**Hand-over after the customer visit: drive for a tool magazine**

The customer builds machining centres and needs a flange-mounted brake gearmotor to turn the indexing cam of the tool magazine. The control runs it either way, counts pockets and cuts the power. The drive must then stop and hold the magazine. They will take 12,000 a year.

**What it must do**
- Turn at 65 to 75 rpm on 50 Hz and give 21 N m continuously, at up to 40 °C.
- Hold 25 N m at the output shaft with the power off, and stop that shaft within a quarter turn of the power being cut.
- Carry 400 N sideways at the middle of the output key. Bearings should last 20,000 hours at full load.
- Run on three-phase 220 V or 380 V, as the country requires. One 10 mm cable comes from the flange side, and there is no separate brake supply.

**What it fits**
- Flange 120 mm square, four 9 mm holes on a 140 mm circle, spigot 50 h7 by 5 mm.
- Shaft end 95 mm in front of the flange face: 18 h6 by 30 mm, 6 x 6 key, M6 tapped centre.
- Room behind the flange face: 250 mm long. From the shaft axis there is 130 mm on one side and 80 mm on the others.
- Mass below 9.5 kg, because one fitter lifts it into place.

**Where it works**
- Coolant splash and oil mist; they ask for IP54 throughout.
- It lies flat or hangs shaft down. Nobody will regrease it.
- The brake must be adjustable with the unit still on the magazine.

**Price**
Works cost should stay under 130 euros, or they will keep their present supplier.

---

### What the magazine asks of the motor

21 N m at 70 rpm is 154 W at the shaft. I choose a four-pole, 0.2 kW motor. At about 1,390 rpm it gives 200 / 145.6 = 1.37 N m. A ratio of 20 brings the output to 69.5 rpm and 27.5 N m before losses. I rate the unit at 23.5 N m, which leaves 14% for meshes, seals and grease.

Two other loads matter. The 400 N acts 80 mm in front of the flange face, and the brake must hold 25 N m at the output.

### Keeping everything on one axis

A single worm stage would give 20:1 with few parts, but it turns the motor sideways. Motor and brake are well over 130 mm long, and that is the most room there is beside the axis. Two planetary stages would stay in line, but with three planets each they need six planets, two suns and at least one toothed ring. The cost target rules that out.

I use two helical stages that go out to a countershaft and back: four gears, with motor and output in line. The teeth are 12 to 55 and 11 to 48, so 55/12 × 48/11 = 20. Both stages share centres of 30 mm. The first wheel then reaches 55.1 mm from the main axis, and this sets the gear room at 112 mm and the housing at about 119 mm.

The second mesh carries 23.5 / 0.0244 = 963 N. I estimate its flank stress at 900 MPa over a 20 mm face, or 1,200 MPa with a load factor of 1.8. That calls for case-hardened 16MnCr5. Half the face would bring it to about 1,700 MPa, more than the 1,500 MPa or so that such teeth stand.

Both gears on the countershaft have the same hand, so their thrusts, about 180 and 110 N, oppose each other. A hardened washer and the shaft shoulders take the rest.

### Holding the long output shaft

Two 12 mm wide bearings side by side in front of the wheel would have centres 12 mm apart. The side load alone would then put 400 × 87 / 12 = 2.9 kN on the second one. I place the output wheel between its bearings instead: a 6004 in the gear case and a 6201 in a separate bridge behind the wheel, 35 mm apart.

With side load, mesh force and the tilt from the wheel's thrust adding, the 6004 carries 1.9 kN and the 6201 carries 1.6 kN. At a rating of 7.3 kN the 6201 lasts (7.3 / 1.58)³ = 99 million turns, about 23,500 hours. Bending in the 20 mm shaft at the front bearing is 34,800 N mm / 785 mm³ = 44 MPa. With 15 MPa of torsion, and doubled for notches, that makes about 100 MPa. C45 bears about 250 MPa in reversed bending, so it is enough.

The bridge also carries the countershaft's 609. The tangential forces on that shaft oppose each other, so this bearing sees only about 0.42 kN.

### A brake on the fast shaft

On the output shaft the brake would need 25 N m. On the motor shaft it needs 25 / 20 = 1.25 N m, so it goes there, at the rear end where it can be reached.

Three springs push with about 100 N together. Two lining faces at a mean radius of 29 mm, with friction 0.35, give 2 × 0.35 × 100 × 0.029 = 2.0 N m. Three 5 mm pins take the torque from the plates, which spares the threads of the studs.

The magnet body is ductile iron and is also the motor's rear shield. An aluminium shield would need a separate iron magnet. The armature moves 0.3 mm, set by three self-locking nuts.

There is no brake supply, so a half-wave rectifier sits behind the terminal box. It is connected across one motor winding, which gets 220 V in delta and in star alike. The coil sees 220 × 0.45 = 99 V. The coil's leads are spliced in the terminal box, where a contact can be added to break the direct current for a faster stop.

### Motor body, cooling and cable

The stator is pressed into a steel tube 114 mm across. Four M5 tie bolts pull magnet body, tube and middle bracket together. The rotor runs in two 6202 bearings with an air gap of 0.3 mm. Its cage is A356, which conducts less than pure aluminium, so it has large bars and end rings.

The fan has straight blades because the motor runs both ways. One 4 mm key drives the brake hub and the fan. The gland is in the wall of the terminal box that faces the flange, where the cable comes from.

### Making 12,000 a year within the price

- **Gear case, bridge and middle bracket** are die-cast A380. Iron with the same walls would weigh about 2.6 times as much. The castings need draft, even walls and 0.5 mm of stock on machined seats.
- **Magnet body** is sand-cast with 2 mm of stock, then turned and drilled.
- **Gears** are hobbed and hardened. Both pinions are cut on their shafts, which are thinner beside them than the tooth roots, so the hob can run out.
- **Laminations, brake plates, box seat and rectifier bracket** are stamped. Terminal box, lid and cowl are drawn from 0.8 mm sheet, with generous radii.
- **Fan, spool and rectifier case** are moulded with draft.
- **Bought:** bearings, seals, keys, circlips, linings, gland and all screws, mostly in stock sizes.

### Order of assembly

1. Build the output shaft with its wheel and bearings, and mesh the countershaft with it. Slide the bridge over both, then press on the first wheel, which lies behind the bridge.
2. Put this set into the gear case, screw the bridge down, and add the front seal and 0.12 litre of grease.
3. Screw on the middle bracket from the flange side, over gasket and dowels.
4. Press the wound stator into the tube, pin it, and set the tube on the bracket.
5. Build the rotor with the magnet body and both bearings on the bench. Turn it into mesh and fit the tie bolts.
6. Fit the brake, set its gap, and add the fan.
7. Fit bracket, terminal box and rectifier, connect the wires, then close the lid and fit the cowl.

### Check against the brief

- **Speed:** 69.5 rpm by calculation, against 65 to 75 rpm. The motor's 1,390 rpm is assumed, so it has to be measured warm and at full load.
- **Torque:** 23.5 N m by calculation; to be tested, with the winding's temperature at 40 °C.
- **Holding:** to be tested. By calculation it is 40 N m at the output with new, dry linings, and I estimate a tenth less at the 0.7 mm wear limit. Oil mist can reach the linings, and at a friction of 0.2 only 23 N m would be left. The brake must therefore be sealed against oil and coolant; it will then run warmer, so the coil's temperature has to be tested too.
- **Stop within a quarter turn:** to be tested on the magazine. With a light magazine the output nears 1,500 / 20 = 75 rpm, and a quarter turn then takes 0.20 s. The time the coil takes to let go counts in full against this, and an even slowing-down counts half.
- **Side load and bearing life:** met by calculation, about 23,500 hours at the 6201, the shortest-lived.
- **Supply and cable:** met. Links set delta or star, and the gland takes 7 to 13 mm.
- **Flange and shaft end:** met in size: 120 mm square, four 9 mm holes on 140 mm, spigot 50 by 5 mm, and 95 mm out a shaft end 18 by 30 mm with 6 mm key and M6 centre. The fits h7 and h6 are not in the model yet and must go on the drawings.
- **Room:** met. It is 223 mm long, 117 mm to the top of the rectifier, and 69 mm to the heads of the cowl screws.
- **Mass:** met, 8.4 kg.
- **IP54:** missed for the brake, which lies open under the cowl. Reducer, motor and terminal box are designed for it, to be tested. The sealing must bring the brake to the same level. Still to be worked out are a seal round its rim that lets the armature move and the gap be reset, one where the shaft passes the reaction plate, and the sealing of pins, studs and coil leads.
- **Position and grease:** the fill is meant to reach both meshes, lying or shaft down; to be tested. That it lasts 20,000 hours without regreasing, in gears and bearings, is not shown; the grease has to be chosen and its life worked out.
- **Brake adjustment:** to be tried. Three screws free the cowl, and three nuts reset the gap. To clear the fan the cowl would have to slide back 51 mm, and only 27 mm is free. Its front edge therefore has three notches, 12 mm deep and 32 mm wide, in line with the nuts. Slid back 26 mm, the cowl ends at 249 mm, and the notches reach 166 + 26 + 12 = 204 mm behind the flange face, past the ends of the studs at 203 mm. In service they lie beside the magnet body, which leaves a gap of only about 8 mm, too narrow for the 12 mm test finger, so they need no covers. The tightest nut has 80 - 39.5 = 40 mm from its centre to the edge of the room, which calls for a short or cranked spanner; whether it can turn the nuts there has to be tried. No feeler gauge reaches the gap of the sealed brake, so each nut is turned home and then back 3/8 of a turn, which is 0.3 mm on its 0.8 mm pitch; how evenly this sets the gap belongs to the same trial.
- **Cost:** not costed. Die-cast housings, a plain tube, drawn sheet and stock bearings serve it, but parts and labour, with the brake's sealing, must be added up against the 130 euros before release.

Three weak spots remain. The gears do not lock themselves, so holding depends on the brake alone. The brake gap must be reset before it reaches 0.7 mm. A 45 mm pinion on the shaft end would put 1,100 N on it instead of 400 N and load the 6201 to about its static rating, so such a drive needs a bearing of its own in the magazine.

I have yet to put the sealed brake into the model below. The sealing and the trial with the spanner both hold up the release: an oily brake could let the magazine turn, and a worn one whose nuts cannot be turned could not be reset in place.

design.py (build123d, millimetres) builds the pieces and their assembly, and ends with product, the parts list, where each made piece names the folder of its shop programs. Its other words: bodies: what moves as one, the first standing still; joins: how the copies of a body hold; joints: a tree, each at 0 in the pose drawn; after: joints that move first; stops: copies that meet at the end of a range; couples: gears, screws, belts and cables; springs: their two ends; order: each copy with the way it comes from, and how far; show: about six seconds of the product at work; stands: false if it is held, hung or bolted down; mounted: what a wall, door or bench holds; part_of: the larger machine; yearly: how many are made in a year; spec: the ratings, loads, sizes and flows of such a product; harnesses: wires and cables with their ends, holds and runs, cut to length; fills: oil, gas, sand, potting or vacuum in a vessel, not drawn. Part 1 of 2:

FILE: design.py
"""Flange-mounted brake gearmotor for a tool magazine: 0.2 kW, four poles, 1:20."""
from collections import namedtuple
from functools import cache
from math import acos, atan, cos, degrees, pi, radians, sin, tan

from build123d import *


# Round pieces are drawn with z to the rear and x to the terminal box; *_AT is the distance behind the flange face.
UP = (Align.CENTER, Align.CENTER, Align.MIN)
DRAFT, DIE_STOCK, SAND_STOCK = 1.5, 0.5, 2
TIGHT, SNUG, K5, EASY, REGISTER_PLAY = 0.03, 0.01, 0.005, 0.04, 0.08  # interference of large seats and keys, small hubs, inner rings; play
LEAD_IN, MILLED_LEAD_IN, LIP_LEAD_IN = (0.4, 1.1), (0.4, 0.7), (1, 2.5)  # cones of 20, 30 and 22 degrees: a side, long

# Standard parts
Bearing = namedtuple("Bearing", "d od w ring")  # ISO 15
B6004, B6201, B6202, B609 = Bearing(20, 42, 12, 27), Bearing(12, 32, 10, 18.4), Bearing(15, 35, 11, 21.4), Bearing(9, 24, 7, 13.8)
NEEDLE_BEARING_BORE = 8  # shaft diameter, inside the needles
NEEDLE_BEARING_OD = 12  # outside diameter, once pressed in
NEEDLE_BEARING_L = 10  # width
NEEDLE_BEARING_NEEDLE = 1.5  # needle diameter
NEEDLE_BEARING_N = 15  # needles
NEEDLE_BEARING_WALL = 0.5  # cup wall
HK0810 = Bearing(NEEDLE_BEARING_BORE, NEEDLE_BEARING_OD, NEEDLE_BEARING_L, None)  # ISO 3245
Seal = namedtuple("Seal", "d od w")  # DIN 3760 form AS
OUT_SEAL, IN_SEAL, TAIL_SEAL = Seal(20, 35, 5), Seal(15, 26, 7), Seal(15, 35, 7)
Key = namedtuple("Key", "b length shaft hub")  # DIN 6885 A: width, length, depth in shaft and in hub
END_KEY, WHEEL_KEY, FIRST_KEY, HUB_KEY = Key(6, 25, 3.5, 2.8), Key(6, 14, 3.5, 2.8), Key(3, 10, 1.8, 1.4), Key(4, 25, 2.5, 1.8)
Clip = namedtuple("Clip", "groove t slot b lug")  # DIN 471, DIN 472
CLIP9, CLIP15, CLIP12 = Clip(8.6, 1, 1.1, 1.7, 3.3), Clip(14.3, 1, 1.1, 2.2, 3.6), Clip(11.5, 1, 1.1, 1.8, 3.3)
CLIP35 = Clip(37, 1.5, 1.6, 3.4, 5.4)
Washer = namedtuple("Washer", "od bore t")  # DIN 7980, DIN 127 B and DIN 6798 A, pressed flat and drawn as plain rings
SPLIT5, SPLIT4, TOOTHED4, TOOTHED3 = Washer(8.8, 5.1, 1.6), Washer(7.6, 4.1, 0.9), Washer(8, 4.3, 0.5), Washer(6, 3.2, 0.4)
PLAIN4, COPPER5, THRUST8 = Washer(9, 4.3, 0.8), Washer(9, 5.1, 1), Washer(16, 8.1, 1)  # ISO 7089, DIN 7603 A, hardened
M3_CLEAR, M4_CLEAR, M5_CLEAR, M5_CORE, M6_CORE = 3.4, 4.5, 5.5, 4.2, 5

# Gears: two helical stages on one centre distance
Gear = namedtuple("Gear", "module teeth shift helix width")
CENTRES, PRESSURE_ANGLE, BACKLASH = 30, 20, 0.05
ADDENDUM, DEDENDUM = 0.95, 1.25  # in modules; the shortened tips keep a land of over 0.4 module for hardening
HELIX_1, HELIX_2 = degrees(acos(0.8 * (12 + 55) / 2 / CENTRES)), degrees(acos((11 + 48) / 2 / CENTRES))
PINION_1, WHEEL_1 = Gear(0.8, 12, 0.4, HELIX_1, 9), Gear(0.8, 55, -0.4, -HELIX_1, 8)
PINION_2, WHEEL_2 = Gear(1, 11, 0.3, -HELIX_2, 22), Gear(1, 48, -0.3, HELIX_2, 20)
FIRST_HUB_D, FIRST_HUB_L, OUT_HUB_D, OUT_HUB_L = 17, 4, 32, 2

# Gear case
FLANGE, FLANGE_T, FLANGE_R, FLANGE_PCD, FLANGE_HOLE, FLANGE_RIM, FLANGE_POCKET = 120, 10, 10, 140, 9, 2.5, 4
SPIGOT_D, SPIGOT_L = 50, 5
CASE_D, CASE_L, CASE_DRAFT, ROOM_D, WALL, RIB_T = 118.6, 46, 0.6, 112, 4, 4
BOLT_PCD, BOLT_BOSS_D, BOLT_SINK_D, BOLT_SINK = 100, 15, 10, 37.5
DOWEL_D, DOWEL_DRILL, DOWEL_BORE, DOWEL_L, GASKET_T = 8, 7.7, 6, 8, 0.5
FRONT_BEARING_AT, WEB_BORE, NEEDLE_SEAT_AT, THRUST_AT = 1, 30, 3, 13.5
WELL_D, WELL_LOBE_D, WELL_AT, DECK_AT = 54, 19, 14, 35  # a close well keeps the grease at the output stage

# Bearing bridge: it carries both shafts behind the output stage
BRIDGE_AT, BRIDGE_T, BRIDGE_H, BRIDGE_STEP, BRIDGE_EDGE, BRIDGE_REACH, END_FLOAT = 37, 5, 13, 9.5, 7, 44, 0.3
BRIDGE_PCD, BRIDGE_ANGLES, BRIDGE_BOSS_D, BRIDGE_BOSS_H, BRIDGE_THREAD, HUB_WALL = 68, (75, -75, 180), 12, 9, 16, 3.5

# Output shaft and countershaft
SHAFT_D, SHAFT_OUT = 20, 95
END_D, END_L, END_THREAD, END_DRILL = 18, 30, 12, 16  # DIN 6885 keyed end with an M6 hole
WHEEL_SEAT_D, COLLAR_D, ABUTMENT_D, THRUST_D, STEP = 22, 25, 17, 9.2, 0.5
OUT_WHEEL_AT, FIRST_WHEEL_AT, COUNTER_AT = FRONT_BEARING_AT + B6004.w, BRIDGE_AT + B609.w, NEEDLE_SEAT_AT + STEP
OUT_TEETH_AT, FIRST_CLIP_AT = OUT_WHEEL_AT + OUT_HUB_L, FIRST_WHEEL_AT + FIRST_HUB_L + WHEEL_1.width
COLLAR_AT, SHAFT_END_AT, COUNTER_L = OUT_TEETH_AT + WHEEL_2.width, BRIDGE_AT + B6201.w, FIRST_CLIP_AT + 3 - COUNTER_AT
END_KEY_AT, WHEEL_KEY_AT, FIRST_KEY_AT = END_L / 2 - SHAFT_OUT, (OUT_TEETH_AT + COLLAR_AT) / 2, (FIRST_WHEEL_AT + FIRST_CLIP_AT) / 2

# Middle bracket and frame
BRACKET_AT, BRACKET_BAND = CASE_L + GASKET_T, 5
FRAME_AT, FRAME_L, FRAME_D = 60, 107, 114
FRONT_BORE, FRAME_BORE, REAR_BORE, REGISTER_L = 110.4, 110, 109, 5  # the stator passes the first, grips in the second, stops at the third
FLOOR_AT, BOSS_END_AT, IN_SEAL_AT, MOTOR_BEARING_AT, WAVE_H, RELIEF_D, SEAL_STOP_D = 57, 74, 74, 76, 1.7, 18, 21
PIN_AT, PIN_D, PIN_L = 110, 3, 6
PLATE_AT, PLATE_L, PLATE_W, PLATE_T, PLATE_R = 114, 90, 48, 0.3, 3

# Stator and rotor
CORE_AT, CORE_L, STATOR_BORE, AIR_GAP, CORE_TIGHT = 95, 45, 60, 0.3, 0.06
SLOTS, TOOTH_W, SLOT_MOUTH, SLOT_START, SLOT_CENTRE = 24, 3.8, 2, 31, 39.5
LINER_T, CUFF, WEDGE_LAP, WEDGE_T, WEDGE_CENTRE = 0.25, 3, 3.5, 0.25, 33
TURNS_ID, TURNS_OD, TURNS_GAP, TURNS_L = 70, 90, 3.5, 15.5
BARS, BAR_FOOT, BAR_HEAD, ROTOR_TOOTH, SKEW, RING_ID, RING_OD, RING_L = 18, 20.5, 26.8, 4.5, 15, 38, 58.8, 11
MOTOR_SHAFT_AT, ROTOR_SEAT_D, ROTOR_STOP_D, PASS_D, NECK_D, TAIL_D = FIRST_WHEEL_AT + FIRST_HUB_L, 20, 23, 19, 9, 12

# Brake and fan
MAGNET_AT, MAGNET_L, MAGNET_D, SHIELD_T, SPOT_D, LUG_W = FRAME_AT + FRAME_L, 14, 89.5, 5, 9.5, 12
GROOVE_ID, GROOVE_OD, GROOVE_L, BRAKE_PCD, BACK_BOSS_D, BACK_BOSS_L = 45, 69, 16, 79, 56, 9
POLE_AT, TAIL_BEARING_AT = MAGNET_AT + MAGNET_L, 160.5
TAIL_CLIP_AT = TAIL_BEARING_AT + B6202.w
SPRING_ANGLE, STUD_ANGLE, GUIDE_ANGLE, OUTLET_ANGLE, OUTLET_AT, OUTLET_D, OUTLET_BORE = 90, 30, 0, -60, 177, 5, 3.8
SPRING_D, SPRING_WIRE, POCKET_D, POCKET_L, HELPER_D, HELPER_WIRE = 6.5, 1, 7, 13, 7.5, 0.8
STUD_L, STUD_IN, GUIDE_D, GUIDE_L, GUIDE_IN, GUIDE_HOLE = 30, 8, 5, 24, 9, 5.1
SPOOL_ID, SPOOL_OD, SPOOL_L, SPOOL_T, COIL_OD, POT_L = 45.4, 68.4, 15, 0.9, 66.8, 15.6
BRAKE_GAP, BRAKE_PLATE_T, BRAKE_BORE, REACTION_D = 0.3, 4, 32, 97
DISC_D, DISC_ID, DISC_T, LINING_T, HEX_AF, HEX_PLAY, HEX_L, HEX_AT = 68, 48, 3, 1.5, 24, 0.2, 12, 183
DISC_AT = POLE_AT + BRAKE_GAP + BRAKE_PLATE_T
REACTION_AT = DISC_AT + DISC_T + 2 * LINING_T
FAN_AT, FAN_D, FAN_HUB_D, FAN_HUB_L, FAN_WEB, FAN_T, BLADES, BLADE_H = HEX_AT + HEX_L, 100, 19.5, 18, 10, 2, 8, 10
FAN_CLIP_AT, HUB_KEY_AT = FAN_AT + FAN_HUB_L + 0.2, HEX_AT + 1 + HUB_KEY.length / 2

# Cowl
SHEET = 0.8
COWL_AT, COWL_D, COWL_L, COWL_STEP, COWL_END_D, COWL_FLATS, COWL_R = 166, 127, 54.5, 33.5, 119, 112, 5
PANEL_D, PANEL_H, BUTTON_D, BUTTON_H, BUTTON_HOLE = 101, 1.5, 12, 1, 6
GRILLE, GRILLE_PITCH, GRILLE_HOLE, GRILLE_R = 10, 8.5, 6.3, 0.8
COWL_SCREW_AT, COWL_SLOT, COWL_THREAD = 175, 6, 11
ACCESS_L, ACCESS_W = 12, 32  # notches in the front edge: they bare the gap nuts once the cowl is slid back 26
AXIS_H = COWL_D / 2

# Terminal box: x to the output, z away from the motor
BOX_AT, BOX_L, BOX_W, BOX_CORNER, BOX_EDGE, DRAW_R = 135, 68, 70, 9, 5, 1.6
SPLIT_LOW, SPLIT_HIGH, RIM_W, RIM_BOW, LIP_H = (-30, 7.5), (29, 32.5), 3.5, 7, 2.5
LID_H, LID_SLOPE, LID_EDGE = 42.2, 2, 4
LID_GASKET_T, LID_GAP, LID_SCREW_X, CLINCH_HOLE, LID_HOLE, GASKET_HOLE = 1.5, 1, 39, 4.2, 3.6, 3.1
LID_SCREWS = [(-LID_SCREW_X, 0, SPLIT_LOW[1]), (LID_SCREW_X, 0, SPLIT_HIGH[1])]
GLAND_Y, GLAND_HOLE, GROMMET_Y, GROMMET_HOLE, ENTRY_Z = 11, 20.5, -15.5, 16, 18
SLEEVES = {"rectifier sleeve": (2.7, 3.9), "coil sleeve": (-3, 3.3)}  # places and holes in the grommet
SEAT_TOP, SEAT_W, SEAT_T, SEAT_R, LEG_W, BEND_R = 64.5, 54, 2, 3, 24, 1.5
BOX_SCREWS, EARTH = [(x, y) for x in (-21, 21) for y in (-21, 21)], (22, -4)
LEAD_X, LEAD_HOLE, BUSH_D, BUSH_BORE, BUSH_SQUEEZE, SEAT_COLLAR = -14, 12, 17, 9, 0.75, 1.7
BLOCK_X, BLOCK_W, BLOCK_L, BLOCK_H, BLOCK_TOP, EAR_Y, EAR_D, EAR_H, POST_PITCH = -9, 25, 40, 10, 3, 24.5, 9, 3.5, 14
LINK_W, LINK_T, LUG_T, NUT_H, BLOCK_LEG, EARTH_L, EARTH_TOP = 8, 0.8, 0.8, 3.2, 7, 20, 12
BASE_GASKET_T, BASE_GAP, BASE_HOLE = 1, 0.8, 3.8
BLOCK_SCREWS = [(BLOCK_X, -EAR_Y), (BLOCK_X, EAR_Y)]
SEAT_HOLES = [*BOX_SCREWS, EARTH, *BLOCK_SCREWS]

# Rectifier
ANGLE_T, RECT_AT, RECT_OUT = 1.5, 183, 93.5
BOX_OUT = SEAT_TOP + ANGLE_T + BASE_GAP
RECT_H, RECT_W, RECT_L, RECT_WALL, RECT_SCREW = 47, 58, 26, 2, (18, 24)
NOTCH_W, NOTCH_H = 10, 7
PCB_H, PCB_W, PCB_T, PCB_Z, PAD_Y, PAD_PITCH, WIRE_D, RECT_POT = 28, 44, 1.6, 4.5, -17, 7, 1.8, 16
PADS = [((i - 1.5) * PAD_PITCH, PAD_Y) for i in range(4)]
VARISTORS, VARISTOR_ROOM, DIODES, DIODE_ROOM, TAILS = [(-7.3, -9), (7.3, -9)], (7.5, 6.5, 9.5), [(4.7, 14), (4.7, 4)], (13, 3, 6), 1.3


def on_circle(d, angle):
    return d / 2 * cos(radians(angle)), d / 2 * sin(radians(angle))


def bolt_circle(d, count, start):
    return [on_circle(d, start + 360 * i / count) for i in range(count)]


BOLTS, FLANGE_HOLES = bolt_circle(BOLT_PCD, 4, 45), bolt_circle(FLANGE_PCD, 4, 45)
BRIDGE_SCREWS = [on_circle(BRIDGE_PCD, a) for a in BRIDGE_ANGLES]
DOWELS, BRIDGE_DOWELS = BOLTS[::2], BRIDGE_SCREWS[:2]
DOWEL_SEATS = [(*p, CASE_L) for p in DOWELS] + [(*p, BRIDGE_AT) for p in BRIDGE_DOWELS]
SPRINGS, STUDS, GUIDES = (bolt_circle(BRAKE_PCD, 3, a) for a in (SPRING_ANGLE, STUD_ANGLE, GUIDE_ANGLE))
LUG_ANGLES = (60, -30, 195)  # two cowl screws a quarter turn apart


# Common shapes

def turned(*outline):
    """A solid of revolution about z from corners (r, z), or (r, z, radius) where they are rounded."""
    with BuildPart() as solid:
        with BuildSketch(Plane.XZ):
            add(rounded(outline))
        revolve(axis=Axis.Z)
    return solid.part


def rounded(outline):
    with BuildSketch() as face:
        with BuildLine():
            Polyline(*[p[:2] for p in outline], close=True)
        make_face()
        for x, y, radius in (p for p in outline if len(p) == 3):
            fillet(face.vertices().sort_by_distance((x, y))[0], radius)
    return face.sketch


def ring(od, bore, length, z=0):
    return turned((bore / 2, z), (od / 2, z), (od / 2, z + length), (bore / 2, z + length))


def peg(d, root, tip, draft=DRAFT):
    """A drafted boss or core pin, d across at its tip."""
    return turned((0, root), (d / 2 + abs(tip - root) * tan(radians(draft)), root), (d / 2, tip), (0, tip))


def stepped(start, *steps):
    """The outline of a shaft from steps (diameter, where it ends, chamfer or lead-in of its free edges)."""
    outline, ds = [], [0, *(s[0] for s in steps), 0]
    for i, (d, end, edge) in enumerate(steps):
        r, (c, run) = d / 2, edge if isinstance(edge, tuple) else (edge, edge)
        outline += [(r - c, start), (r, start + run)] if c and ds[i] < d else [(r, start)]
        outline += [(r, end - run), (r - c, end)] if c and ds[i + 2] < d else [(r, end)]
        start = end
    return outline


def bored(d, mouth, floor, lead_in=LEAD_IN):
    """The outline of a seat, from the lead-in at its mouth to its floor."""
    c, run = lead_in
    return [(d / 2 + c, mouth), (d / 2, mouth + (run if floor > mouth else -run)), (d / 2, floor)]


def shaft(outline):
    return turned((0, outline[0][1]), *outline, (0, outline[-1][1]))


def key_seat(key, d, z):
    return Location(Plane((d / 2 - key.shaft, 0, z), x_dir=(0, 0, 1), z_dir=(1, 0, 0)))


def keyway(key, d, z):
    with BuildPart() as cut:
        with BuildSketch(key_seat(key, d, z)):
            SlotOverall(key.length, key.b - TIGHT)  # P9
        extrude(amount=key.b)
    return cut.part


def keyed_bore(key, d, length, taper=0):
    with BuildPart() as cut:
        with BuildSketch():
            Circle(d / 2)
            Rectangle(d / 2 + key.hub, key.b, align=(Align.MIN, Align.CENTER))
        extrude(amount=length)
        if taper:
            draft(cut.faces().filter_by(Axis.Z, reverse=True), Plane.XY, taper)
    return cut.part


def tapped(d, core, thread, depth):
    """A blind hole, tapped or reamed, down from z = 0."""
    return turned((0, 1), (d / 2, 1), (d / 2, -thread), (core / 2, -thread), (core / 2, -depth), (0, -depth - 0.18 * core))


def radial(d, angle, z):
    """A place on a cylinder, with its z pointing outward."""
    return Location(Plane((*on_circle(d, angle), z), x_dir=(0, 0, 1), z_dir=(*on_circle(2, angle), 0)))


def tip_d(gear):
    return gear.module * (gear.teeth / cos(radians(gear.helix)) + 2 * (ADDENDUM + gear.shift))


def toothed(gear):
    """Helical involute teeth from z = 0, where a tooth points along x."""
    helix, normal = radians(gear.helix), radians(PRESSURE_ANGLE)
    pitch, across = gear.module * gear.teeth / cos(helix), atan(tan(normal) / cos(helix))
    base, tip = pitch * cos(across), tip_d(gear)
    root, step = tip - 2 * (ADDENDUM + DEDENDUM) * gear.module, 360 / gear.teeth

    def half(d):
        roll = acos(min(base / d, 1))
        return degrees((pi / 2 + 2 * gear.shift * tan(normal)) / gear.teeth - BACKLASH / pitch + tan(across) - across - tan(roll) + roll)

    flank = [root + (tip - root) * i / 4 for i in range(5)]
    with BuildSketch() as section:
        with BuildLine():
            for a in (step * i for i in range(gear.teeth)):
                rise = Spline(*[on_circle(d, a - half(d)) for d in flank])
                fall = Spline(*[on_circle(d, a + half(d)) for d in flank])
                ThreePointArc(rise @ 1, on_circle(tip, a), fall @ 1)
                ThreePointArc(fall @ 0, on_circle(root, a + step / 2), on_circle(root, a + step - half(root)))
        make_face()
    return Solid.extrude_linear_with_rotation(section.face(), (0, 0, 0), (0, 0, gear.width), degrees(2 * gear.width * tan(helix) / pitch))


# Reducer

def gear_room(boss_d=BOLT_BOSS_D):
    with BuildSketch() as room:
        Circle(ROOM_D / 2)
        with PolarLocations(ROOM_D / 2, 4, 45):
            SlotCenterToCenter(ROOM_D - BOLT_PCD, boss_d, mode=Mode.SUBTRACT)
        fillet(room.vertices().filter_by(lambda v: abs(v.Y) > 1 and Vector(v).length > ROOM_D / 2 - 1), 3)
    return room.sketch


def well(wall):
    """The room round output wheel and pinion, with so much wall."""
    with BuildPart() as room:
        add(peg(WELL_D + 2 * wall, DECK_AT, WELL_AT - wall))
        with Locations((CENTRES, 0)):
            add(peg(WELL_LOBE_D + 2 * wall, DECK_AT, WELL_AT - wall))
    return room.part


@cache
def case_casting():
    s, under_deck = DIE_STOCK, DECK_AT - WALL
    with BuildPart() as case:
        with BuildSketch(Plane.XY.offset(-s)):
            RectangleRounded(FLANGE, FLANGE, FLANGE_R)
        extrude(amount=FLANGE_T + s, taper=DRAFT)
        with BuildSketch(Plane.XY.offset(FLANGE_T)) as pockets:
            RectangleRounded(FLANGE - 2 * FLANGE_RIM, FLANGE - 2 * FLANGE_RIM, FLANGE_R)
            Circle(CASE_D / 2 + 2, mode=Mode.SUBTRACT)
            with Locations(FLANGE_HOLES):
                Circle(FLANGE_HOLE, mode=Mode.SUBTRACT)
            fillet(pockets.vertices().filter_by(lambda v: min(abs(abs(v.Y) - y) for _, y in FLANGE_HOLES) > 0.01), 1.2)
        extrude(amount=-FLANGE_POCKET, mode=Mode.SUBTRACT)
        draft(case.faces().filter_by_position(Axis.Z, FLANGE_T - FLANGE_POCKET + 1, FLANGE_T - 1), Plane.XY.offset(FLANGE_T), 5)
        add(peg(CASE_D, FLANGE_T, CASE_L + s, CASE_DRAFT))
        with BuildSketch(Plane.XY.offset(CASE_L + s)):
            add(gear_room())
        extrude(amount=DECK_AT - CASE_L - s, taper=2 * DRAFT, mode=Mode.SUBTRACT)
        # cored from the flange face round the well, its bosses and ribs
        with BuildSketch(Plane.XY.offset(-s)):
            add(gear_room(BOLT_BOSS_D + 2))
        extrude(amount=under_deck + s, taper=DRAFT, mode=Mode.SUBTRACT)
        fillet(case.edges().filter_by_position(Axis.Z, under_deck - 0.01, DECK_AT + 0.01), 1.5)
        add([well(WALL), peg(SPIGOT_D + 2 * s, WELL_AT, -SPIGOT_L - s)])
        with Locations((CENTRES, 0)):
            add(peg(HK0810.od + 2 * WALL, WELL_AT, -s))
        with Locations(BRIDGE_SCREWS):
            add([peg(BRIDGE_BOSS_D - 2, DECK_AT, WELL_AT + 1), peg(BRIDGE_BOSS_D, DECK_AT, BRIDGE_AT + s, 3)])
        with BuildSketch(Plane.XY.offset(under_deck)):
            with PolarLocations(BOLT_PCD / 3, 4, 45):
                Rectangle(BOLT_PCD / 4, RIB_T)
        extrude(amount=1 - under_deck, taper=DRAFT)
        # cored holes
        add([well(0), peg(OUT_SEAL.od - 3 * s, -SPIGOT_L - s, -s, 3), peg(WEB_BORE, WELL_AT, -s, 3),
             peg(B6004.od - 3 * s, WELL_AT, FRONT_BEARING_AT + s, 2)], mode=Mode.SUBTRACT)
        with Locations((CENTRES, 0)):
            add(peg(HK0810.od - 4 * s, WELL_AT, NEEDLE_SEAT_AT + s, 3), mode=Mode.SUBTRACT)
        with Locations(BRIDGE_SCREWS):
            add(peg(3, BRIDGE_AT + s, BRIDGE_AT - BRIDGE_BOSS_D, 2), mode=Mode.SUBTRACT)
        with Locations(BOLTS):
            add(peg(BOLT_SINK_D, -s, BOLT_SINK), mode=Mode.SUBTRACT)
            add(peg(M5_CLEAR, CASE_L + s, BOLT_SINK), mode=Mode.SUBTRACT)
        with PolarLocations(ROOM_D / 2, 4, 45):
            add(peg(BOLT_SINK_D + 2, -s, FLANGE_T - WALL, 3), mode=Mode.SUBTRACT)
        with Locations(FLANGE_HOLES):
            add(peg(FLANGE_HOLE - 3 * s, FLANGE_T, -s, 2.5), mode=Mode.SUBTRACT)
    return case.part


def make_gear_case():
    with BuildPart() as case:
        add(case_casting())
        add(shaft(stepped(-SPIGOT_L, (SPIGOT_D, 0, 0.5), (2 * FLANGE, CASE_L, 0))), mode=Mode.INTERSECT)
        add([shaft(bored(OUT_SEAL.od, -SPIGOT_L, 0)), shaft(bored(B6004.od, WELL_AT, FRONT_BEARING_AT, MILLED_LEAD_IN))], mode=Mode.SUBTRACT)  # H8, H7
        with Locations((CENTRES, 0)):
            add([ring(THRUST8.od + 1, 0, THRUST8.t, THRUST_AT), shaft(bored(HK0810.od - TIGHT, THRUST_AT, NEEDLE_SEAT_AT, MILLED_LEAD_IN))],
                mode=Mode.SUBTRACT)  # R7
        with Locations([(*p, BRIDGE_AT) for p in BRIDGE_SCREWS]):
            add([ring(BRIDGE_BOSS_D + 2, 0, 1), tapped(5, M5_CORE, BRIDGE_THREAD, BRIDGE_THREAD + 3)], mode=Mode.SUBTRACT)
        with Locations(DOWEL_SEATS):
            add([ring(DOWEL_D - TIGHT, 0, -DOWEL_L / 2), ring(DOWEL_DRILL, 0, -DOWEL_L / 2 - 1)], mode=Mode.SUBTRACT)
        with Locations(FLANGE_HOLES):
            Hole(FLANGE_HOLE / 2)
    return case.part


BRIDGE_SEATS = ((B6201, 0), (B609, CENTRES))


@cache
def bridge_casting():
    s = DIE_STOCK
    with BuildPart() as bridge:
        with BuildSketch(Plane.XY.offset(-s)):
            Polygon((BRIDGE_REACH, 0), *BRIDGE_SCREWS[::2], BRIDGE_SCREWS[1], align=None)
            offset(amount=BRIDGE_EDGE)
        extrude(amount=BRIDGE_T + s, taper=2 * DRAFT)
        with Locations(BRIDGE_SCREWS):
            add(peg(BRIDGE_BOSS_D, BRIDGE_T, BRIDGE_BOSS_H, 3))
            add(peg(M5_CLEAR, BRIDGE_BOSS_H, -s), mode=Mode.SUBTRACT)
        for bearing, x in BRIDGE_SEATS:
            with Locations((x, 0)):
                add(peg(bearing.od + 2 * HUB_WALL, BRIDGE_T, BRIDGE_H, 2))
        for bearing, x in BRIDGE_SEATS:
            with Locations((x, 0)):
                add([peg(bearing.od - 3 * s, -s, bearing.w - s, 2.5), peg(bearing.od - WALL, BRIDGE_H, bearing.w - s, 3)], mode=Mode.SUBTRACT)
        with Locations((CENTRES, 0)):  # room for the first wheel
            add(peg(tip_d(WHEEL_1) + 3, BRIDGE_H, BRIDGE_STEP, 5), mode=Mode.SUBTRACT)
    return bridge.part


def make_bearing_bridge():
    with BuildPart() as bridge:
        add(bridge_casting())
        split(bisect_by=Plane.XY)
        for bearing, x in BRIDGE_SEATS:
            with Locations((x, 0)):
                add(shaft(bored(bearing.od, 0, bearing.w + END_FLOAT, MILLED_LEAD_IN)), mode=Mode.SUBTRACT)  # H7
        with Locations(BRIDGE_DOWELS):
            add(ring(DOWEL_D, 0, DOWEL_L / 2 + END_FLOAT), mode=Mode.SUBTRACT)
    return bridge.part


def make_case_gasket():
    with BuildPart() as gasket:
        with BuildSketch():
            Circle(CASE_D / 2)
            add(gear_room(), mode=Mode.SUBTRACT)
            with Locations(BOLTS):
                Circle(DOWEL_D / 2 + 0.2, mode=Mode.SUBTRACT)
        extrude(amount=GASKET_T)
    return gasket.part


# Depths in the middle bracket, from its joint face
FLOOR, SHOULDER, BOSS_END = FLOOR_AT - BRACKET_AT, FRAME_AT - BRACKET_AT, BOSS_END_AT - BRACKET_AT
WAVE_SEAT, NOSE = MOTOR_BEARING_AT - WAVE_H - BRACKET_AT, MOTOR_BEARING_AT + B6202.w - BRACKET_AT
SEAL_MOUTH = IN_SEAL_AT - IN_SEAL.w - BRACKET_AT
BRACKET_BORE = bored(B6202.od, NOSE, WAVE_SEAT) + bored(IN_SEAL.od, WAVE_SEAT, SEAL_MOUTH)


@cache
def bracket_casting():
    s, hub, register, back = DIE_STOCK, B6202.od / 2 + HUB_WALL, FRONT_BORE / 2 + DIE_STOCK, FLOOR + WALL
    with BuildPart() as bracket:
        add(turned((0, -s), (CASE_D / 2 + 0.1, -s), (CASE_D / 2, BRACKET_BAND), (FRAME_D / 2, SHOULDER + s),
                   (register + 0.2, SHOULDER + s), (register, SHOULDER + REGISTER_L), (register - WALL, SHOULDER + REGISTER_L),
                   (register - WALL - 0.3, back, 1.5), (hub + 0.6, back, 1.5), (hub, NOSE), (0, NOSE)))
        with Locations((CENTRES, 0)):
            add(peg(RELIEF_D + 2 * WALL, FLOOR, back + 3, 3))
        with Locations(BOLTS):
            add(peg(9, FLOOR, BOSS_END))
        with BuildSketch(Plane.XY.offset(-s)):
            add(gear_room())
        extrude(amount=FLOOR + s, taper=DRAFT, mode=Mode.SUBTRACT)
        fillet(bracket.edges().filter_by_position(Axis.Z, FLOOR - 0.01, FLOOR + 0.01), 1)
        # cored holes
        add([peg(WEB_BORE, FLOOR, SEAL_MOUTH - 2, 5), peg(SEAL_STOP_D, WAVE_SEAT, SEAL_MOUTH - 2, 3)], mode=Mode.SUBTRACT)
        add(peg(IN_SEAL.od - 3 * s, WAVE_SEAT + s, SEAL_MOUTH + s, 2.5), mode=Mode.SUBTRACT)
        add(peg(B6202.od - 3 * s, NOSE, WAVE_SEAT + s, 2), mode=Mode.SUBTRACT)
        with Locations((CENTRES, 0)):
            add(peg(RELIEF_D, FLOOR, FLOOR + 3, 5), mode=Mode.SUBTRACT)
        with Locations(BOLTS):
            add(peg(3, -s, BOSS_END / 2, 2), mode=Mode.SUBTRACT)
            add(peg(3, BOSS_END, BOSS_END / 2, 2), mode=Mode.SUBTRACT)
    return bracket.part


def make_middle_bracket():
    with BuildPart() as bracket:
        add(bracket_casting())
        add(shaft(stepped(0, (FLANGE, SHOULDER, 0), (FRONT_BORE - REGISTER_PLAY, NOSE, 0))), mode=Mode.INTERSECT)
        add(shaft(BRACKET_BORE), mode=Mode.SUBTRACT)
        with Locations(BOLTS):
            Hole(5 / 2)  # M5: case screws from the front, tie bolts from the rear
        with Locations(DOWELS):
            add(ring(DOWEL_D, 0, DOWEL_L / 2), mode=Mode.SUBTRACT)
    return bracket.part


# A cone behind the keyed end leads the seal's lip on; the front bearing passes the seal's track with play.
OUTPUT_OUTLINE = [(END_D / 2 - 1, -SHAFT_OUT), (END_D / 2, 1 - SHAFT_OUT), (END_D / 2, END_L - SHAFT_OUT)] + stepped(
    END_L + LIP_LEAD_IN[1] - SHAFT_OUT, (SHAFT_D - EASY, 0, 0), (B6004.d + K5, OUT_WHEEL_AT + STEP, 0), (WHEEL_SEAT_D, COLLAR_AT, LEAD_IN),
    (COLLAR_D, BRIDGE_AT - STEP, 0), (ABUTMENT_D, BRIDGE_AT, 0), (B6201.d + K5, SHAFT_END_AT, LEAD_IN))


def make_output_shaft():
    with BuildPart() as part:
        add(shaft(OUTPUT_OUTLINE))
        add(keyway(END_KEY, END_D, END_KEY_AT), mode=Mode.SUBTRACT)
        add(keyway(WHEEL_KEY, WHEEL_SEAT_D, WHEEL_KEY_AT), mode=Mode.SUBTRACT)
        with Locations(Location((0, 0, -SHAFT_OUT), (180, 0, 0))):
            add(tapped(6, M6_CORE, END_THREAD, END_DRILL), mode=Mode.SUBTRACT)
    return part.part


def wheel(gear, hub_d, hub_l, bore, key):
    length = hub_l + gear.width
    with BuildPart() as part:
        Cylinder(hub_d / 2, hub_l, align=UP)
        with Locations((0, 0, hub_l)):
            add(toothed(gear))
        add([keyed_bore(key, bore, length), shaft(bored(bore, 0, length)), shaft(bored(bore, length, 0))], mode=Mode.SUBTRACT)
    return part.part


def make_output_wheel():
    return wheel(WHEEL_2, OUT_HUB_D, OUT_HUB_L, WHEEL_SEAT_D - TIGHT, WHEEL_KEY)


def make_first_wheel():
    return wheel(WHEEL_1, FIRST_HUB_D, FIRST_HUB_L, B609.d - SNUG, FIRST_KEY)


COUNTER_OUTLINE = stepped(0, (HK0810.d - K5, THRUST_AT + THRUST8.t - COUNTER_AT, LEAD_IN), (THRUST_D, BRIDGE_AT - COUNTER_AT, 0),
                          (B609.d + K5, COUNTER_L, LEAD_IN))


def make_countershaft():
    with BuildPart() as part:
        add(shaft(COUNTER_OUTLINE))
        add(ring(RELIEF_D, CLIP9.groove, CLIP9.slot, FIRST_CLIP_AT - COUNTER_AT), mode=Mode.SUBTRACT)
        with Locations((0, 0, OUT_TEETH_AT - COUNTER_AT)):
            add(toothed(PINION_2))
        add(keyway(FIRST_KEY, B609.d, FIRST_KEY_AT - COUNTER_AT), mode=Mode.SUBTRACT)
    return part.part


# Motor

# From the pinion's tip; the neck and cone let the hob run out and lead the seal's lip on.
MOTOR_OUTLINE = [(NECK_D / 2, 0), (NECK_D / 2, PINION_1.width + 2)] + [(r, z - MOTOR_SHAFT_AT) for r, z in stepped(
    IN_SEAL_AT - IN_SEAL.w - 1, (B6202.d + K5, MOTOR_BEARING_AT + B6202.w, 0), (PASS_D, CORE_AT - 3, 0)) + stepped(
    CORE_AT - 1, (ROTOR_SEAT_D + TIGHT, CORE_AT + CORE_L, 0), (ROTOR_STOP_D, TAIL_BEARING_AT, 0.3), (B6202.d + K5, HEX_AT, LIP_LEAD_IN),
    (TAIL_D + K5, FAN_AT, 0), (TAIL_D - EASY, FAN_CLIP_AT + 3, 0.5))]


def make_motor_shaft():
    with BuildPart() as part:
        add(shaft(MOTOR_OUTLINE))
        add(toothed(PINION_1))
        for clip, z in ((CLIP15, TAIL_CLIP_AT), (CLIP12, FAN_CLIP_AT)):
            add(ring(ROTOR_SEAT_D, clip.groove, clip.slot, z - MOTOR_SHAFT_AT), mode=Mode.SUBTRACT)
        add(keyway(HUB_KEY, TAIL_D, HUB_KEY_AT - MOTOR_SHAFT_AT), mode=Mode.SUBTRACT)
    return part.part


def pear(count, tooth, foot_x, head_x):
    """One of so many slots between parallel teeth, round at both ends."""
    side = pi / count
    foot, head = (x * sin(side) - tooth / 2 for x in (foot_x, head_x))
    (x0, y0), (x1, y1) = ((x - r * sin(side), r * cos(side)) for x, r in ((foot_x, foot), (head_x, head)))
    with BuildSketch() as section:
        with BuildLine():
            inner, outer = ThreePointArc((x0, y0), (foot_x - foot, 0), (x0, -y0)), ThreePointArc((x1, -y1), (head_x + head, 0), (x1, y1))
            Line(inner @ 1, outer @ 0)
            Line(outer @ 1, inner @ 0)
        make_face()
    return section.sketch


@cache
def rotor_bars():
    with BuildSketch() as section:
        with PolarLocations(0, BARS):
            add(pear(BARS, ROTOR_TOOTH, BAR_FOOT, BAR_HEAD))
    return [Solid.extrude_linear_with_rotation(bar, (0, 0, 0), (0, 0, CORE_L), SKEW) for bar in section.faces()]


def make_rotor_core(stock=0):
    with BuildPart() as core:
        add(ring(STATOR_BORE - 2 * AIR_GAP + stock, ROTOR_SEAT_D - stock / 4, CORE_L))
        add(rotor_bars(), mode=Mode.SUBTRACT)
    return core.part


def end_rings():
    return [turned((RING_ID / 2, z), (RING_OD / 2, z), (RING_OD / 2 - 0.5, end, 1), (RING_ID / 2 + 5, end, 1))
            for z, end in ((0, -RING_L), (CORE_L, CORE_L + RING_L))]


def make_rotor_cage():
    with BuildPart() as cage:
        add(end_rings())
        add(rotor_bars())
    return cage.part


SLOT_SIDE = radians(180 / SLOTS)
SLOT_R = SLOT_CENTRE * sin(SLOT_SIDE) - TOOTH_W / 2


def slot(inset, start):
    """A round-bottomed slot between parallel teeth."""
    r = SLOT_R - inset
    x, y = SLOT_CENTRE - r * sin(SLOT_SIDE), r * cos(SLOT_SIDE)
    top = y - (x - start) * tan(SLOT_SIDE)
    with BuildSketch() as section:
        with BuildLine():
            Polyline((x, y), (start, top), (start, -top), (x, -y))
            ThreePointArc((x, -y), (SLOT_CENTRE + r, 0), (x, y))
        make_face()
    return section.sketch


def stator_stack():
    with BuildPart() as stack:
        with BuildSketch():
            Circle((FRAME_BORE + CORE_TIGHT) / 2)
            Circle(STATOR_BORE / 2, mode=Mode.SUBTRACT)
            with PolarLocations(0, SLOTS, 180 / SLOTS):
                add(slot(0, SLOT_START), mode=Mode.SUBTRACT)
                Rectangle(SLOT_CENTRE, SLOT_MOUTH, align=(Align.MIN, Align.CENTER), mode=Mode.SUBTRACT)
            with Locations(BOLTS):
                Circle(M5_CLEAR / 2, mode=Mode.SUBTRACT)
        extrude(amount=CORE_L)
    return stack.part


def make_stator_core():
    with BuildPart() as core:
        add(stator_stack())
        with Locations(radial(FRAME_D, -90, PIN_AT - CORE_AT)):
            Hole(PIN_D / 2, PIN_L + 1)
    return core.part


def make_slot_liner():
    with BuildPart() as liner:
        with BuildSketch():
            add(slot(0, SLOT_START))
            add(slot(LINER_T, SLOT_START), mode=Mode.SUBTRACT)
        extrude(amount=CORE_L + 2 * CUFF)
    return liner.part


def inside_liner(inset):
    return pear(SLOTS, TOOTH_W + 2 * (LINER_T + inset), WEDGE_CENTRE, SLOT_CENTRE)


def make_slot_wedge():  # a U whose legs lap inside the liner
    with BuildPart() as wedge:
        with BuildSketch():
            add(inside_liner(0))
            add(inside_liner(WEDGE_T), mode=Mode.SUBTRACT)
            split(bisect_by=Plane.YZ.offset(SLOT_START + WEDGE_LAP), keep=Keep.BOTTOM)
        extrude(amount=CORE_L + 2 * CUFF)
    return wedge.part


def make_winding():  # twelve coils with their phase papers and lacing, drawn as one solid
    with BuildPart() as winding:
        with BuildSketch(Plane.XY.offset(CORE_L / 2)):
            with PolarLocations(0, SLOTS, 180 / SLOTS):
                add(slot(LINER_T, SLOT_START + WEDGE_LAP))
                add(inside_liner(WEDGE_T))
        extrude(amount=(CORE_L + TURNS_L) / 2 + TURNS_GAP, both=True)
        for z in (-TURNS_GAP - TURNS_L, CORE_L + TURNS_GAP):
            add(turned((TURNS_ID / 2, z, 3), (TURNS_OD / 2, z, 3), (TURNS_OD / 2, z + TURNS_L, 3), (TURNS_ID / 2, z + TURNS_L, 3)))
    return winding.part


FRAME_INSIDE = [(FRONT_BORE / 2, 0), *bored(FRAME_BORE, CORE_AT - FRAME_AT - 2, CORE_AT + CORE_L - FRAME_AT, ((FRONT_BORE - FRAME_BORE) / 2, 2)),
                *stepped(CORE_AT + CORE_L - FRAME_AT, (REAR_BORE, FRAME_L, 0))]


def make_frame():
    with BuildPart() as frame:
        add(turned((FRAME_D / 2, FRAME_L), (FRAME_D / 2, 0), *FRAME_INSIDE))
        with Locations(radial(FRAME_D, 0, BOX_AT - LEAD_X - FRAME_AT)):
            Hole(LEAD_HOLE / 2, PIN_L)
        with Locations(radial(FRAME_D, -90, PIN_AT - FRAME_AT)):
            Hole(PIN_D / 2, PIN_L)
    return frame.part


def make_rating_plate():
    with BuildPart() as plate:
        with BuildSketch(Plane.YZ):
            RectangleRounded(FRAME_D * sin(PLATE_W / FRAME_D), PLATE_L, PLATE_R)
        extrude(amount=FRAME_D)
        add(ring(FRAME_D + 2 * PLATE_T, FRAME_D, 2 * PLATE_L, -PLATE_L), mode=Mode.INTERSECT)
    return plate.part


# Brake

LUG_D = COWL_D - 2 * SHEET - 0.1
MAGNET_OUTLINE = stepped(-BACK_BOSS_L, (BACK_BOSS_D, -REGISTER_L, 0.5), (REAR_BORE - REGISTER_PLAY, 0, 0.5), (LUG_D, MAGNET_L, 0.5))
MAGNET_BORE = bored(B6202.od, MAGNET_L, TAIL_BEARING_AT - MAGNET_AT) + stepped(TAIL_BEARING_AT - MAGNET_AT, (WEB_BORE, -BACK_BOSS_L - 0.6, 0))


@cache
def magnet_casting():
    s, bore = SAND_STOCK, WEB_BORE / 2 - SAND_STOCK
    with BuildPart() as body:
        add(turned((bore - 0.5, -s), (bore, -BACK_BOSS_L - s), (BACK_BOSS_D / 2 + s, -BACK_BOSS_L - s), (BACK_BOSS_D / 2 + 2 * s, -REGISTER_L - s),
                   (FRAME_D / 2 - 0.2, -REGISTER_L - s), (FRAME_D / 2, -s), (FRAME_D / 2 - 0.2, SHIELD_T + 1, 1.5),
                   (MAGNET_D / 2 + 0.25, SHIELD_T + 1, 2), (MAGNET_D / 2, MAGNET_L + s), (bore, MAGNET_L + s)))
        with BuildSketch(Plane.XY.offset(-s)):
            with Locations([Location(on_circle(LUG_D + 2 * s, a), a) for a in LUG_ANGLES]):
                RectangleRounded(2 * LUG_W, LUG_W, 2, align=(Align.MAX, Align.CENTER))
        extrude(amount=MAGNET_L + 2 * s, taper=DRAFT)
        inner, outer, floor = GROOVE_ID / 2 + 1.5, GROOVE_OD / 2 - 1.5, MAGNET_L - GROOVE_L + s
        add(turned((inner + 0.5, floor, 2), (outer - 0.5, floor, 2), (outer, MAGNET_L + s), (inner, MAGNET_L + s)), mode=Mode.SUBTRACT)
    return body.part


def outlet(floor, top):
    """The open notch in the outer pole, in which the coil's leads lie."""
    with BuildPart() as notch:
        with Locations(Location((0, 0, floor), (0, 0, OUTLET_ANGLE))):
            with Locations((COIL_OD / 2 - 1, 0)):
                Box((MAGNET_D - COIL_OD) / 2 + 1.5, OUTLET_D, top - floor, align=(Align.MIN, Align.CENTER, Align.MIN))
    return notch.part


def make_magnet_body():
    with BuildPart() as body:
        add(magnet_casting())
        add(shaft(MAGNET_OUTLINE), mode=Mode.INTERSECT)
        add([shaft(MAGNET_BORE), outlet(OUTLET_AT - OUTLET_D / 2 - MAGNET_AT, MAGNET_L)], mode=Mode.SUBTRACT)
        add(ring(GROOVE_OD, GROOVE_ID, -GROOVE_L, MAGNET_L), mode=Mode.SUBTRACT)
        add(ring(CLIP35.groove, 0, CLIP35.slot, TAIL_CLIP_AT - MAGNET_AT), mode=Mode.SUBTRACT)
        with Locations(BOLTS):
            Hole(M5_CLEAR / 2)
            add(ring(SPOT_D, 0, MAGNET_L, SHIELD_T), mode=Mode.SUBTRACT)
        with Locations((0, 0, MAGNET_L)):
            with Locations(SPRINGS):
                Hole(POCKET_D / 2, POCKET_L)
            with Locations(GUIDES):
                add(tapped(GUIDE_D - TIGHT, GUIDE_D - 0.2, GUIDE_IN + 0.5, GUIDE_IN + 1.5), mode=Mode.SUBTRACT)
            with Locations(STUDS):
                add(tapped(5, M5_CORE, STUD_IN + 2, STUD_IN + 5), mode=Mode.SUBTRACT)
        with Locations([radial(LUG_D, a, COWL_SCREW_AT - MAGNET_AT) for a in LUG_ANGLES]):
            add(tapped(5, M5_CORE, COWL_THREAD, COWL_THREAD + 3), mode=Mode.SUBTRACT)
    return body.part


def make_spool():
    with BuildPart() as spool:
        Cylinder(SPOOL_OD / 2, SPOOL_L, align=UP)
        add([peg(SPOOL_ID, end, SPOOL_L / 2, 0.6) for end in (0, SPOOL_L)], mode=Mode.SUBTRACT)
        add(ring(SPOOL_OD, SPOOL_ID + 2 * SPOOL_T, SPOOL_L - 2 * SPOOL_T, SPOOL_T), mode=Mode.SUBTRACT)
        with Locations((0, -SPOOL_ID / 2 - SPOOL_T - 0.2, SPOOL_L)):  # slot for the coil's start
            Box(2, SPOOL_L, 4 * SPOOL_T, align=(Align.CENTER, Align.MAX, Align.CENTER), mode=Mode.SUBTRACT)
    return spool.part


def make_brake_coil():
    return ring(COIL_OD, SPOOL_ID + 2 * SPOOL_T, SPOOL_L - 2 * SPOOL_T, SPOOL_T)


def make_coil_potting():  # it fills the notch round the leads' joints and sleeve; tape dams the notch for the pour
    sleeve = OUTLET_AT - POLE_AT + GROOVE_L
    with BuildPart() as resin:
        add([ring(GROOVE_OD, GROOVE_ID, POT_L), outlet(sleeve - OUTLET_D / 2, POT_L)])
        with Locations(radial(COIL_OD - 1, OUTLET_ANGLE, sleeve)):
            Cylinder(OUTLET_BORE / 2, GROOVE_L, align=UP, mode=Mode.SUBTRACT)
        add([make_spool(), make_brake_coil()], mode=Mode.SUBTRACT)
    return resin.part


NOTCHES = ((STUD_ANGLE, HELPER_D + 1.5), (GUIDE_ANGLE, GUIDE_D + 0.4))


def make_armature():
    with BuildPart() as plate:
        with BuildSketch():
            Circle(MAGNET_D / 2)
            Circle(BRAKE_BORE / 2, mode=Mode.SUBTRACT)
            for angle, width in NOTCHES:
                with PolarLocations(MAGNET_D / 2, 3, angle):
                    SlotCenterToCenter(MAGNET_D - BRAKE_PCD, width, mode=Mode.SUBTRACT)
        extrude(amount=BRAKE_PLATE_T)
    return plate.part


def make_friction_disc():  # the steel carrier of two bonded linings
    with BuildPart() as disc:
        with BuildSketch() as section:
            RegularPolygon((HEX_AF + HEX_PLAY) / 2, 6, major_radius=False)
            fillet(section.vertices(), 1.5)
        hole = extrude(amount=DISC_T, mode=Mode.PRIVATE)
        Cylinder(DISC_D / 2, DISC_T, align=UP)
        add(hole, mode=Mode.SUBTRACT)
    return disc.part


def make_brake_hub(stock=0):
    with BuildPart() as hub:
        with BuildSketch() as section:
            RegularPolygon(HEX_AF / 2, 6, major_radius=False)
            fillet(section.vertices(), 1.5)
        extrude(amount=HEX_L)
        add(keyed_bore(HUB_KEY, TAIL_D - SNUG - stock, HEX_L), mode=Mode.SUBTRACT)
    return hub.part


def make_reaction_plate():
    with BuildPart() as plate:
        add(ring(REACTION_D, BRAKE_BORE, BRAKE_PLATE_T))
        with Locations(STUDS):
            Hole(M5_CLEAR / 2)
        with Locations(GUIDES):  # the pins take the torque, not the studs' threads
            Hole(GUIDE_HOLE / 2)
    return plate.part


def make_pressure_spring():
    return ring(SPRING_D, SPRING_D - 2 * SPRING_WIRE, POCKET_L + BRAKE_GAP)


def make_helper_spring():
    return ring(HELPER_D, HELPER_D - 2 * HELPER_WIRE, REACTION_AT - POLE_AT)


def make_fan():
    with BuildPart() as fan:
        add([peg(FAN_HUB_D, FAN_WEB, 0, 1), peg(FAN_HUB_D, FAN_WEB, FAN_HUB_L, 1), peg(FAN_D, FAN_WEB, FAN_WEB + FAN_T)])
        with BuildSketch(Plane.XY.offset(FAN_WEB + FAN_T)):
            with PolarLocations(FAN_D / 2 - 0.5, BLADES):  # straight blades blow alike both ways round
                Rectangle(FAN_D / 3, FAN_T, align=(Align.MAX, Align.CENTER))
        extrude(amount=BLADE_H, taper=1)
        with Locations((0, 0, FAN_WEB)):
            add([keyed_bore(HUB_KEY, TAIL_D, way * FAN_WEB, -0.6 * way) for way in (-1, 1)], mode=Mode.SUBTRACT)
    return fan.part


# Cowl

def cowl_section(inset, *side):
    """Half a section through the cowl's outside, or through a face that lies further in."""
    top = COWL_L + PANEL_H
    with BuildSketch() as section:
        add(rounded([(-5, -10), (side[0][0], -10), *side, (PANEL_D / 2 + PANEL_H, COWL_L, 1), (PANEL_D / 2, top, 2),
                     (BUTTON_D / 2 + 2, top, 2), (BUTTON_D / 2, top + BUTTON_H, 3), (-5, top + BUTTON_H)]))
        if inset:
            offset(amount=-inset)
        split(bisect_by=Plane.YZ)
    return section.sketch


@cache
def cowl_form(inset):
    r, flat = COWL_D / 2, COWL_FLATS / 2
    with BuildPart() as form:
        with BuildSketch(Plane.XZ):
            add(cowl_section(inset, (r, COWL_STEP - 1, 3), (r - 0.8, COWL_STEP + 1, 3), (COWL_END_D / 2, COWL_L, COWL_R)))
        revolve(axis=Axis.Z)
        with BuildSketch(*[Plane.XZ.rotated((0, 0, 90 * i)) for i in range(4)]):
            add(rounded([(r + 3, COWL_STEP - 3), (r + 3, COWL_L + 2), (flat - 3.5, COWL_L + 2), (flat, COWL_L - 1.5, COWL_R), (flat + 2, COWL_STEP + 5, 4)]))
            if inset:
                offset(amount=inset)
        extrude(amount=r, both=True, mode=Mode.SUBTRACT)
    return form.part


GRILLE_HOLES = [(GRILLE_PITCH * u, GRILLE_PITCH * v) for u in (i - (GRILLE - 1) / 2 for i in range(GRILLE))
                for v in (i - (GRILLE - 1) / 2 for i in range(GRILLE)) if 1 < abs(u) + abs(v) <= 6]

def make_cowl():
    with BuildPart() as cowl:
        add(cowl_form(0))
        add(cowl_form(SHEET), mode=Mode.SUBTRACT)
        split(bisect_by=Plane.XY)
        with BuildSketch(Plane.XY.offset(COWL_L)):
            Circle(BUTTON_HOLE / 2)
            with Locations(GRILLE_HOLES):
                RectangleRounded(GRILLE_HOLE, GRILLE_HOLE, GRILLE_R)
        extrude(amount=5, mode=Mode.SUBTRACT)
        with BuildSketch(*[radial(COWL_D, a, 0) for a in LUG_ANGLES]):
            SlotCenterToCenter(2 * (COWL_SCREW_AT - COWL_AT), COWL_SLOT)
        extrude(amount=2, both=True, mode=Mode.SUBTRACT)
        with BuildSketch(*[radial(COWL_D, STUD_ANGLE + a, 0) for a in (0, 120, 240)]):
            RectangleRounded(2 * ACCESS_L, ACCESS_W, 3)
        extrude(amount=5, both=True, mode=Mode.SUBTRACT)
    return cowl.part


# Terminal box

SPLIT_SLOPE = atan((SPLIT_HIGH[1] - SPLIT_LOW[1]) / (SPLIT_HIGH[0] - SPLIT_LOW[0]))
KNEE_R, LID_LIFT = 8, 2 * SHEET + LID_GAP


def under_split(lift):
    """All that lies under the slanted joint of box and lid; lift counts from the underside of the box's rim."""
    (x0, z0), (x1, z1) = ((x - lift * tan(SPLIT_SLOPE / 2), z + lift) for x, z in (SPLIT_LOW, SPLIT_HIGH))
    far = 1.5 * BOX_L
    with BuildPart() as solid:
        with BuildSketch(Plane.XZ):
            add(rounded([(-far, -10), (far, -10), (far, z1), (x1, z1, KNEE_R + lift), (x0, z0, KNEE_R - lift), (-far, z0)]))
        extrude(amount=far, both=True)
    return solid.part


def rim_outline(grow=0):
    x, y, r = BOX_L / 2 + RIM_W + grow, BOX_W / 2 + RIM_W + grow, BOX_CORNER + RIM_W + grow
    return [(x, -y, r), (x + RIM_BOW, 0, 40), (x, y, r), (-x, y, r), (-x - RIM_BOW, 0, 40), (-x, -y, r)]


def rim_prism(grow=0):
    with BuildPart() as prism:
        with BuildSketch():
            add(rounded(rim_outline(grow)))
        extrude(amount=BOX_L, both=True)
    return prism.part


@cache
def box_die(inset):
    """The room under and round the box's outside, or round a face that lies further in."""
    with BuildPart() as cup:
        with BuildSketch(Plane.XY.offset(inset)):
            RectangleRounded(BOX_L - 2 * inset, BOX_W - 2 * inset, BOX_CORNER - inset)
        extrude(amount=LID_H)
        fillet(cup.faces().sort_by(Axis.Z)[0].edges(), BOX_EDGE - inset)
    with BuildPart() as die:
        add(under_split(inset))
        add(cup.part, mode=Mode.SUBTRACT)
        fillet(die.edges(Select.NEW), DRAW_R + inset)
    return die.part


def make_terminal_box():
    with BuildPart() as box:
        add(box_die(SHEET))
        add(rim_prism(), mode=Mode.INTERSECT)
        add(box_die(0), mode=Mode.SUBTRACT)
        with Locations(SEAT_HOLES):
            Hole(M4_CLEAR / 2)
        with Locations((LEAD_X, 0)):
            Hole(LEAD_HOLE / 2)
        with Locations(LID_SCREWS):
            Hole(CLINCH_HOLE / 2)
        for y, d in ((GLAND_Y, GLAND_HOLE), (GROMMET_Y, GROMMET_HOLE)):
            with Locations(entry(y)):
                Hole(d / 2, 2)
    return box.part


def entry(y):
    return Location(Plane((BOX_L / 2, y, ENTRY_Z), x_dir=(0, 1, 0), z_dir=(1, 0, 0)))


@cache
def lid_form(inset):
    with BuildPart() as dome:
        with BuildSketch() as plan:
            RectangleRounded(BOX_L - 2 * inset, BOX_W - 2 * inset, BOX_CORNER - inset)
            with Locations((LID_SCREW_X, 0)):
                Circle(6.5 + inset, mode=Mode.SUBTRACT)  # scallop beside the screw
            fillet(plan.vertices().group_by(Axis.X)[-1].sort_by(Axis.Y)[1:3], LID_EDGE + 2 - inset)
        extrude(amount=BOX_L)
        split(bisect_by=Plane(Location((0, 0, LID_H - inset), (0, LID_SLOPE, 0))), keep=Keep.BOTTOM)
        fillet(dome.faces().sort_by(Axis.Z)[-1].edges(), LID_EDGE - inset)
    with BuildPart() as form:
        add(under_split(LID_LIFT - inset))
        add(rim_prism(SHEET + 0.6 - inset), mode=Mode.INTERSECT)
        fillet(form.edges(Select.NEW).filter_by_position(Axis.Z, 0, LID_H), 2 * SHEET - inset)
        add(dome.part)
        fillet(form.edges(Select.NEW), DRAW_R + inset)
    return form.part


def make_lid():
    with BuildPart() as lid:
        add(lid_form(0))
        add(under_split(LID_LIFT - LIP_H), mode=Mode.SUBTRACT)
        add(lid_form(SHEET), mode=Mode.SUBTRACT)
        with Locations(LID_SCREWS):
            Hole(LID_HOLE / 2)
    return lid.part


def make_lid_gasket():  # closed-cell sponge at its free thickness, squeezed by a third
    with BuildPart() as gasket:
        with BuildSketch():
            add(rounded(rim_outline()))
            RectangleRounded(BOX_L, BOX_W, BOX_CORNER, mode=Mode.SUBTRACT)
        extrude(amount=LID_H)
        add(under_split(SHEET + LID_GASKET_T), mode=Mode.INTERSECT)
        add(under_split(SHEET), mode=Mode.SUBTRACT)
        with Locations(LID_SCREWS):
            Hole(GASKET_HOLE / 2)
    return gasket.part
